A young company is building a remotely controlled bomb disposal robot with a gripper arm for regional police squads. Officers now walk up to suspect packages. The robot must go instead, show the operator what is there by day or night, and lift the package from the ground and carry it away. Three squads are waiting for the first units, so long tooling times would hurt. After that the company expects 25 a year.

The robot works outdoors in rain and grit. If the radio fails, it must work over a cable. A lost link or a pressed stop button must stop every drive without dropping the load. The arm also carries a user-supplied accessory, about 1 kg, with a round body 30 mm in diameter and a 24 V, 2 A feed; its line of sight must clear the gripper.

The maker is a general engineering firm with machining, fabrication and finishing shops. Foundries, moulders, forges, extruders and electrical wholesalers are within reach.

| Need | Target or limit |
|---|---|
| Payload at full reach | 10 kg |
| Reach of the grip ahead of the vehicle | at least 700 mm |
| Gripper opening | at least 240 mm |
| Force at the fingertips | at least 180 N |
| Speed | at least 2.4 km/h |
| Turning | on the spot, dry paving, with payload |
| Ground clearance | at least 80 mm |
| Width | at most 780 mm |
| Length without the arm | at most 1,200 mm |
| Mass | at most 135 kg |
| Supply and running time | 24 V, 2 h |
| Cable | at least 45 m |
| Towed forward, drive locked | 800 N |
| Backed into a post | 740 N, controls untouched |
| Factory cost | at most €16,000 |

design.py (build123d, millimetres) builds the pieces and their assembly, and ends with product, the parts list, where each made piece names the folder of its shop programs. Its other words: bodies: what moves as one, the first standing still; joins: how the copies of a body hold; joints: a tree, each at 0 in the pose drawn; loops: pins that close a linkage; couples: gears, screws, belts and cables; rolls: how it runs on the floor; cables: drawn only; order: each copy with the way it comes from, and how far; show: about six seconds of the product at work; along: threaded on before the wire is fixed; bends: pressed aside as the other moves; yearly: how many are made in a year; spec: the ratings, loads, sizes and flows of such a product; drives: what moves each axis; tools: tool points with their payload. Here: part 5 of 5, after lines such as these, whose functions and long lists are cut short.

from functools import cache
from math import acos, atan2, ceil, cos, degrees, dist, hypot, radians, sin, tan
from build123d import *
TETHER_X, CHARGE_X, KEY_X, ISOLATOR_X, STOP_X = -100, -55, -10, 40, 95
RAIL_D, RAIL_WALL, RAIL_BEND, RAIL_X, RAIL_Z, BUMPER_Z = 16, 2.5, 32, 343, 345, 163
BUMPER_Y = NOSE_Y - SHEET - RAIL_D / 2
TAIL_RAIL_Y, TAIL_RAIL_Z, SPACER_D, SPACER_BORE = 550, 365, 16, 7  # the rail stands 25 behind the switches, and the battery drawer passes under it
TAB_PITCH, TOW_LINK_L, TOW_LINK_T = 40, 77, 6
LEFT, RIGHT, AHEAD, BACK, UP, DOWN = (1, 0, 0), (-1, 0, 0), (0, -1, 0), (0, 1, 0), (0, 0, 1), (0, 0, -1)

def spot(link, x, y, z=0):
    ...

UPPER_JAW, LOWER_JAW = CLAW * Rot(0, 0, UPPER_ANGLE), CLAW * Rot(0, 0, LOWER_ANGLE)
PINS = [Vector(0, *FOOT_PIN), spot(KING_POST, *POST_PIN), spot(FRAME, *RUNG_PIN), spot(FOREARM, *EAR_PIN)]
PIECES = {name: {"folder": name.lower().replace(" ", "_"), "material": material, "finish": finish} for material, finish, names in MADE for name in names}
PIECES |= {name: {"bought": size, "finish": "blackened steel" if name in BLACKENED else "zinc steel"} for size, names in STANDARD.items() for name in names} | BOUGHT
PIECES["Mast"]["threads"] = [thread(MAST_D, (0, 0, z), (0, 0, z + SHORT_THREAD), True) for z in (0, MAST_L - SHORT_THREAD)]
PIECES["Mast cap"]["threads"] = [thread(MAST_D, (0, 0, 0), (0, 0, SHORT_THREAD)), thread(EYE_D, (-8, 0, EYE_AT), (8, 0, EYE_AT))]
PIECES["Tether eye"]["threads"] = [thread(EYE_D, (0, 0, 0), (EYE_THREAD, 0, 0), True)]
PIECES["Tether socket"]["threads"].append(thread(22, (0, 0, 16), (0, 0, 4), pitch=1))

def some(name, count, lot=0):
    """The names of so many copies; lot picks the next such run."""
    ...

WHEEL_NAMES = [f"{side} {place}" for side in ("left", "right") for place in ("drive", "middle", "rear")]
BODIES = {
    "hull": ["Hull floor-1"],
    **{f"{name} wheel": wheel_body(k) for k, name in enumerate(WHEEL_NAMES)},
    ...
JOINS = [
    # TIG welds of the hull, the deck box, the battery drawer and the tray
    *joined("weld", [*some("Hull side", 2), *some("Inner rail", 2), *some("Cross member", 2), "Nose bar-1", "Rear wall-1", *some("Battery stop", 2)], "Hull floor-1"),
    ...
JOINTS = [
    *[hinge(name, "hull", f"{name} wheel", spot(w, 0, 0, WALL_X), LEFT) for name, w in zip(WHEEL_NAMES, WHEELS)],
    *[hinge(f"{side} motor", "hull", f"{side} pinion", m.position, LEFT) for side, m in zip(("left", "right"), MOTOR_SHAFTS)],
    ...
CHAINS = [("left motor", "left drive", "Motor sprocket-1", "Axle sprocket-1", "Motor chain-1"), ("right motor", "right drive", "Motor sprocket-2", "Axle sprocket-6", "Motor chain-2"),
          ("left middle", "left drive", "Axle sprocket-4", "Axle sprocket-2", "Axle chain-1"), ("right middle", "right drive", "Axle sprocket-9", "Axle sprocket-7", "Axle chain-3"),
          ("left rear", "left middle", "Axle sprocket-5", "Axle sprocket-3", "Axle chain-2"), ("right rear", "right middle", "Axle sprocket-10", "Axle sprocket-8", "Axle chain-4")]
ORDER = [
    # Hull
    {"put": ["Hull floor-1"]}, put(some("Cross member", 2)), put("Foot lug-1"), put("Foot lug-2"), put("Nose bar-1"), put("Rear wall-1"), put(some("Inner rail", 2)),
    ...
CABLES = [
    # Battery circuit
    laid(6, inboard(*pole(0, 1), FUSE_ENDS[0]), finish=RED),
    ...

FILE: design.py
product = {
    "name": "Six-wheeled bomb disposal robot with gripper arm",
    "yearly": 25,
    "pieces": PIECES,
    "bodies": BODIES,
    "joins": JOINS,
    "joints": JOINTS,
    "loops": [{"between": ["shoulder ram", "frame"], "at": list(PINS[1]), "axis": list(RIGHT)}, {"between": ["elbow ram", "forearm"], "at": list(PINS[3]), "axis": list(RIGHT)}],
    "couples": [{"follows": follows, "drive": drive, "between": [a, b], "belt": chain} for follows, drive, a, b, chain in CHAINS],
    "rolls": {"along": list(AHEAD), "wheels": [[name, f"Tyre-{k + 1}"] for k, name in enumerate(WHEEL_NAMES)]},
    "bends": [[flap, part] for flap in some("Slot flap", 2) for part in ("Shoulder actuator-1", "Shoulder ram-1")],
    "drives": [
        {"joint": "left drive", "by": ["Drive motor-1", "Drive shaft-1"], "rated": 61, "peak": 90, "speed": 260, "brake": True},
        {"joint": "right drive", "by": ["Drive motor-2", "Drive shaft-2"], "rated": 61, "peak": 90, "speed": 260, "brake": True},
        # 4.5 kN rated and 5.5 kN peak on a 218 mm lever with the frame level, where the load is greatest; raised, the lever of 86 still gives 385 N m for a load of about 260
        {"joint": "shoulder", "by": ["Shoulder actuator-1", "Shoulder ram-1"], "rated": 980, "peak": 1200, "speed": 3.3, "brake": True},
        # 3 kN rated and 4.5 kN peak on the elbow's shortest lever, 70 mm
        {"joint": "elbow", "by": ["Elbow actuator-1", "Elbow ram-1"], "rated": 210, "peak": 315, "speed": 6, "brake": True},
        # 0.14 N m through 900:1 at 28%
        {"joint": "wrist", "by": ["Wrist motor-1", "Wrist shaft-1"], "rated": 35, "peak": 50, "speed": 18, "brake": True},
        {"joint": "jaw", "by": ["Jaw motor-1", "Jaw shaft-1"], "rated": 35, "peak": 50, "speed": 18, "brake": True},
    ],
    "tools": [{"on": "Lower prong-1", "at": list(spot(LOWER_JAW, 120, -25)), "payload_kg": 10}],
    "cables": CABLES,
    "order": ORDER,
    "show": [{"light": True, "seconds": 0.3},
             {"move": {"roll": 300, "shoulder": 6, "jaw": 20, "wrist": -25}, "seconds": 1.3},
             {"move": {"shoulder": -3, "elbow": 3, "wrist": -20}, "seconds": 1},
             {"move": {"jaw": -100, "wrist": 25}, "seconds": 1.1},
             {"move": {"shoulder": 28, "elbow": 30, "wrist": -10}, "seconds": 1.6},
             {"move": {"roll": 0}, "seconds": 1.1}],
    "spec": {"grams": 123000, "volts": 24, "run_hours": 2,
             # Dragged with its wheels locked, and backed into a post
             "loads": [{"on": "Tow link-1", "newtons": 800, "way": list(AHEAD), "at": [0, BUMPER_Y - RAIL_D / 2, BUMPER_Z + TOW_LINK_L / 2]},
                       {"on": "Rear rail-1", "newtons": 740, "way": list(AHEAD), "at": [STOP_X, TAIL_RAIL_Y + RAIL_D / 2, TAIL_RAIL_Z]}]},
}
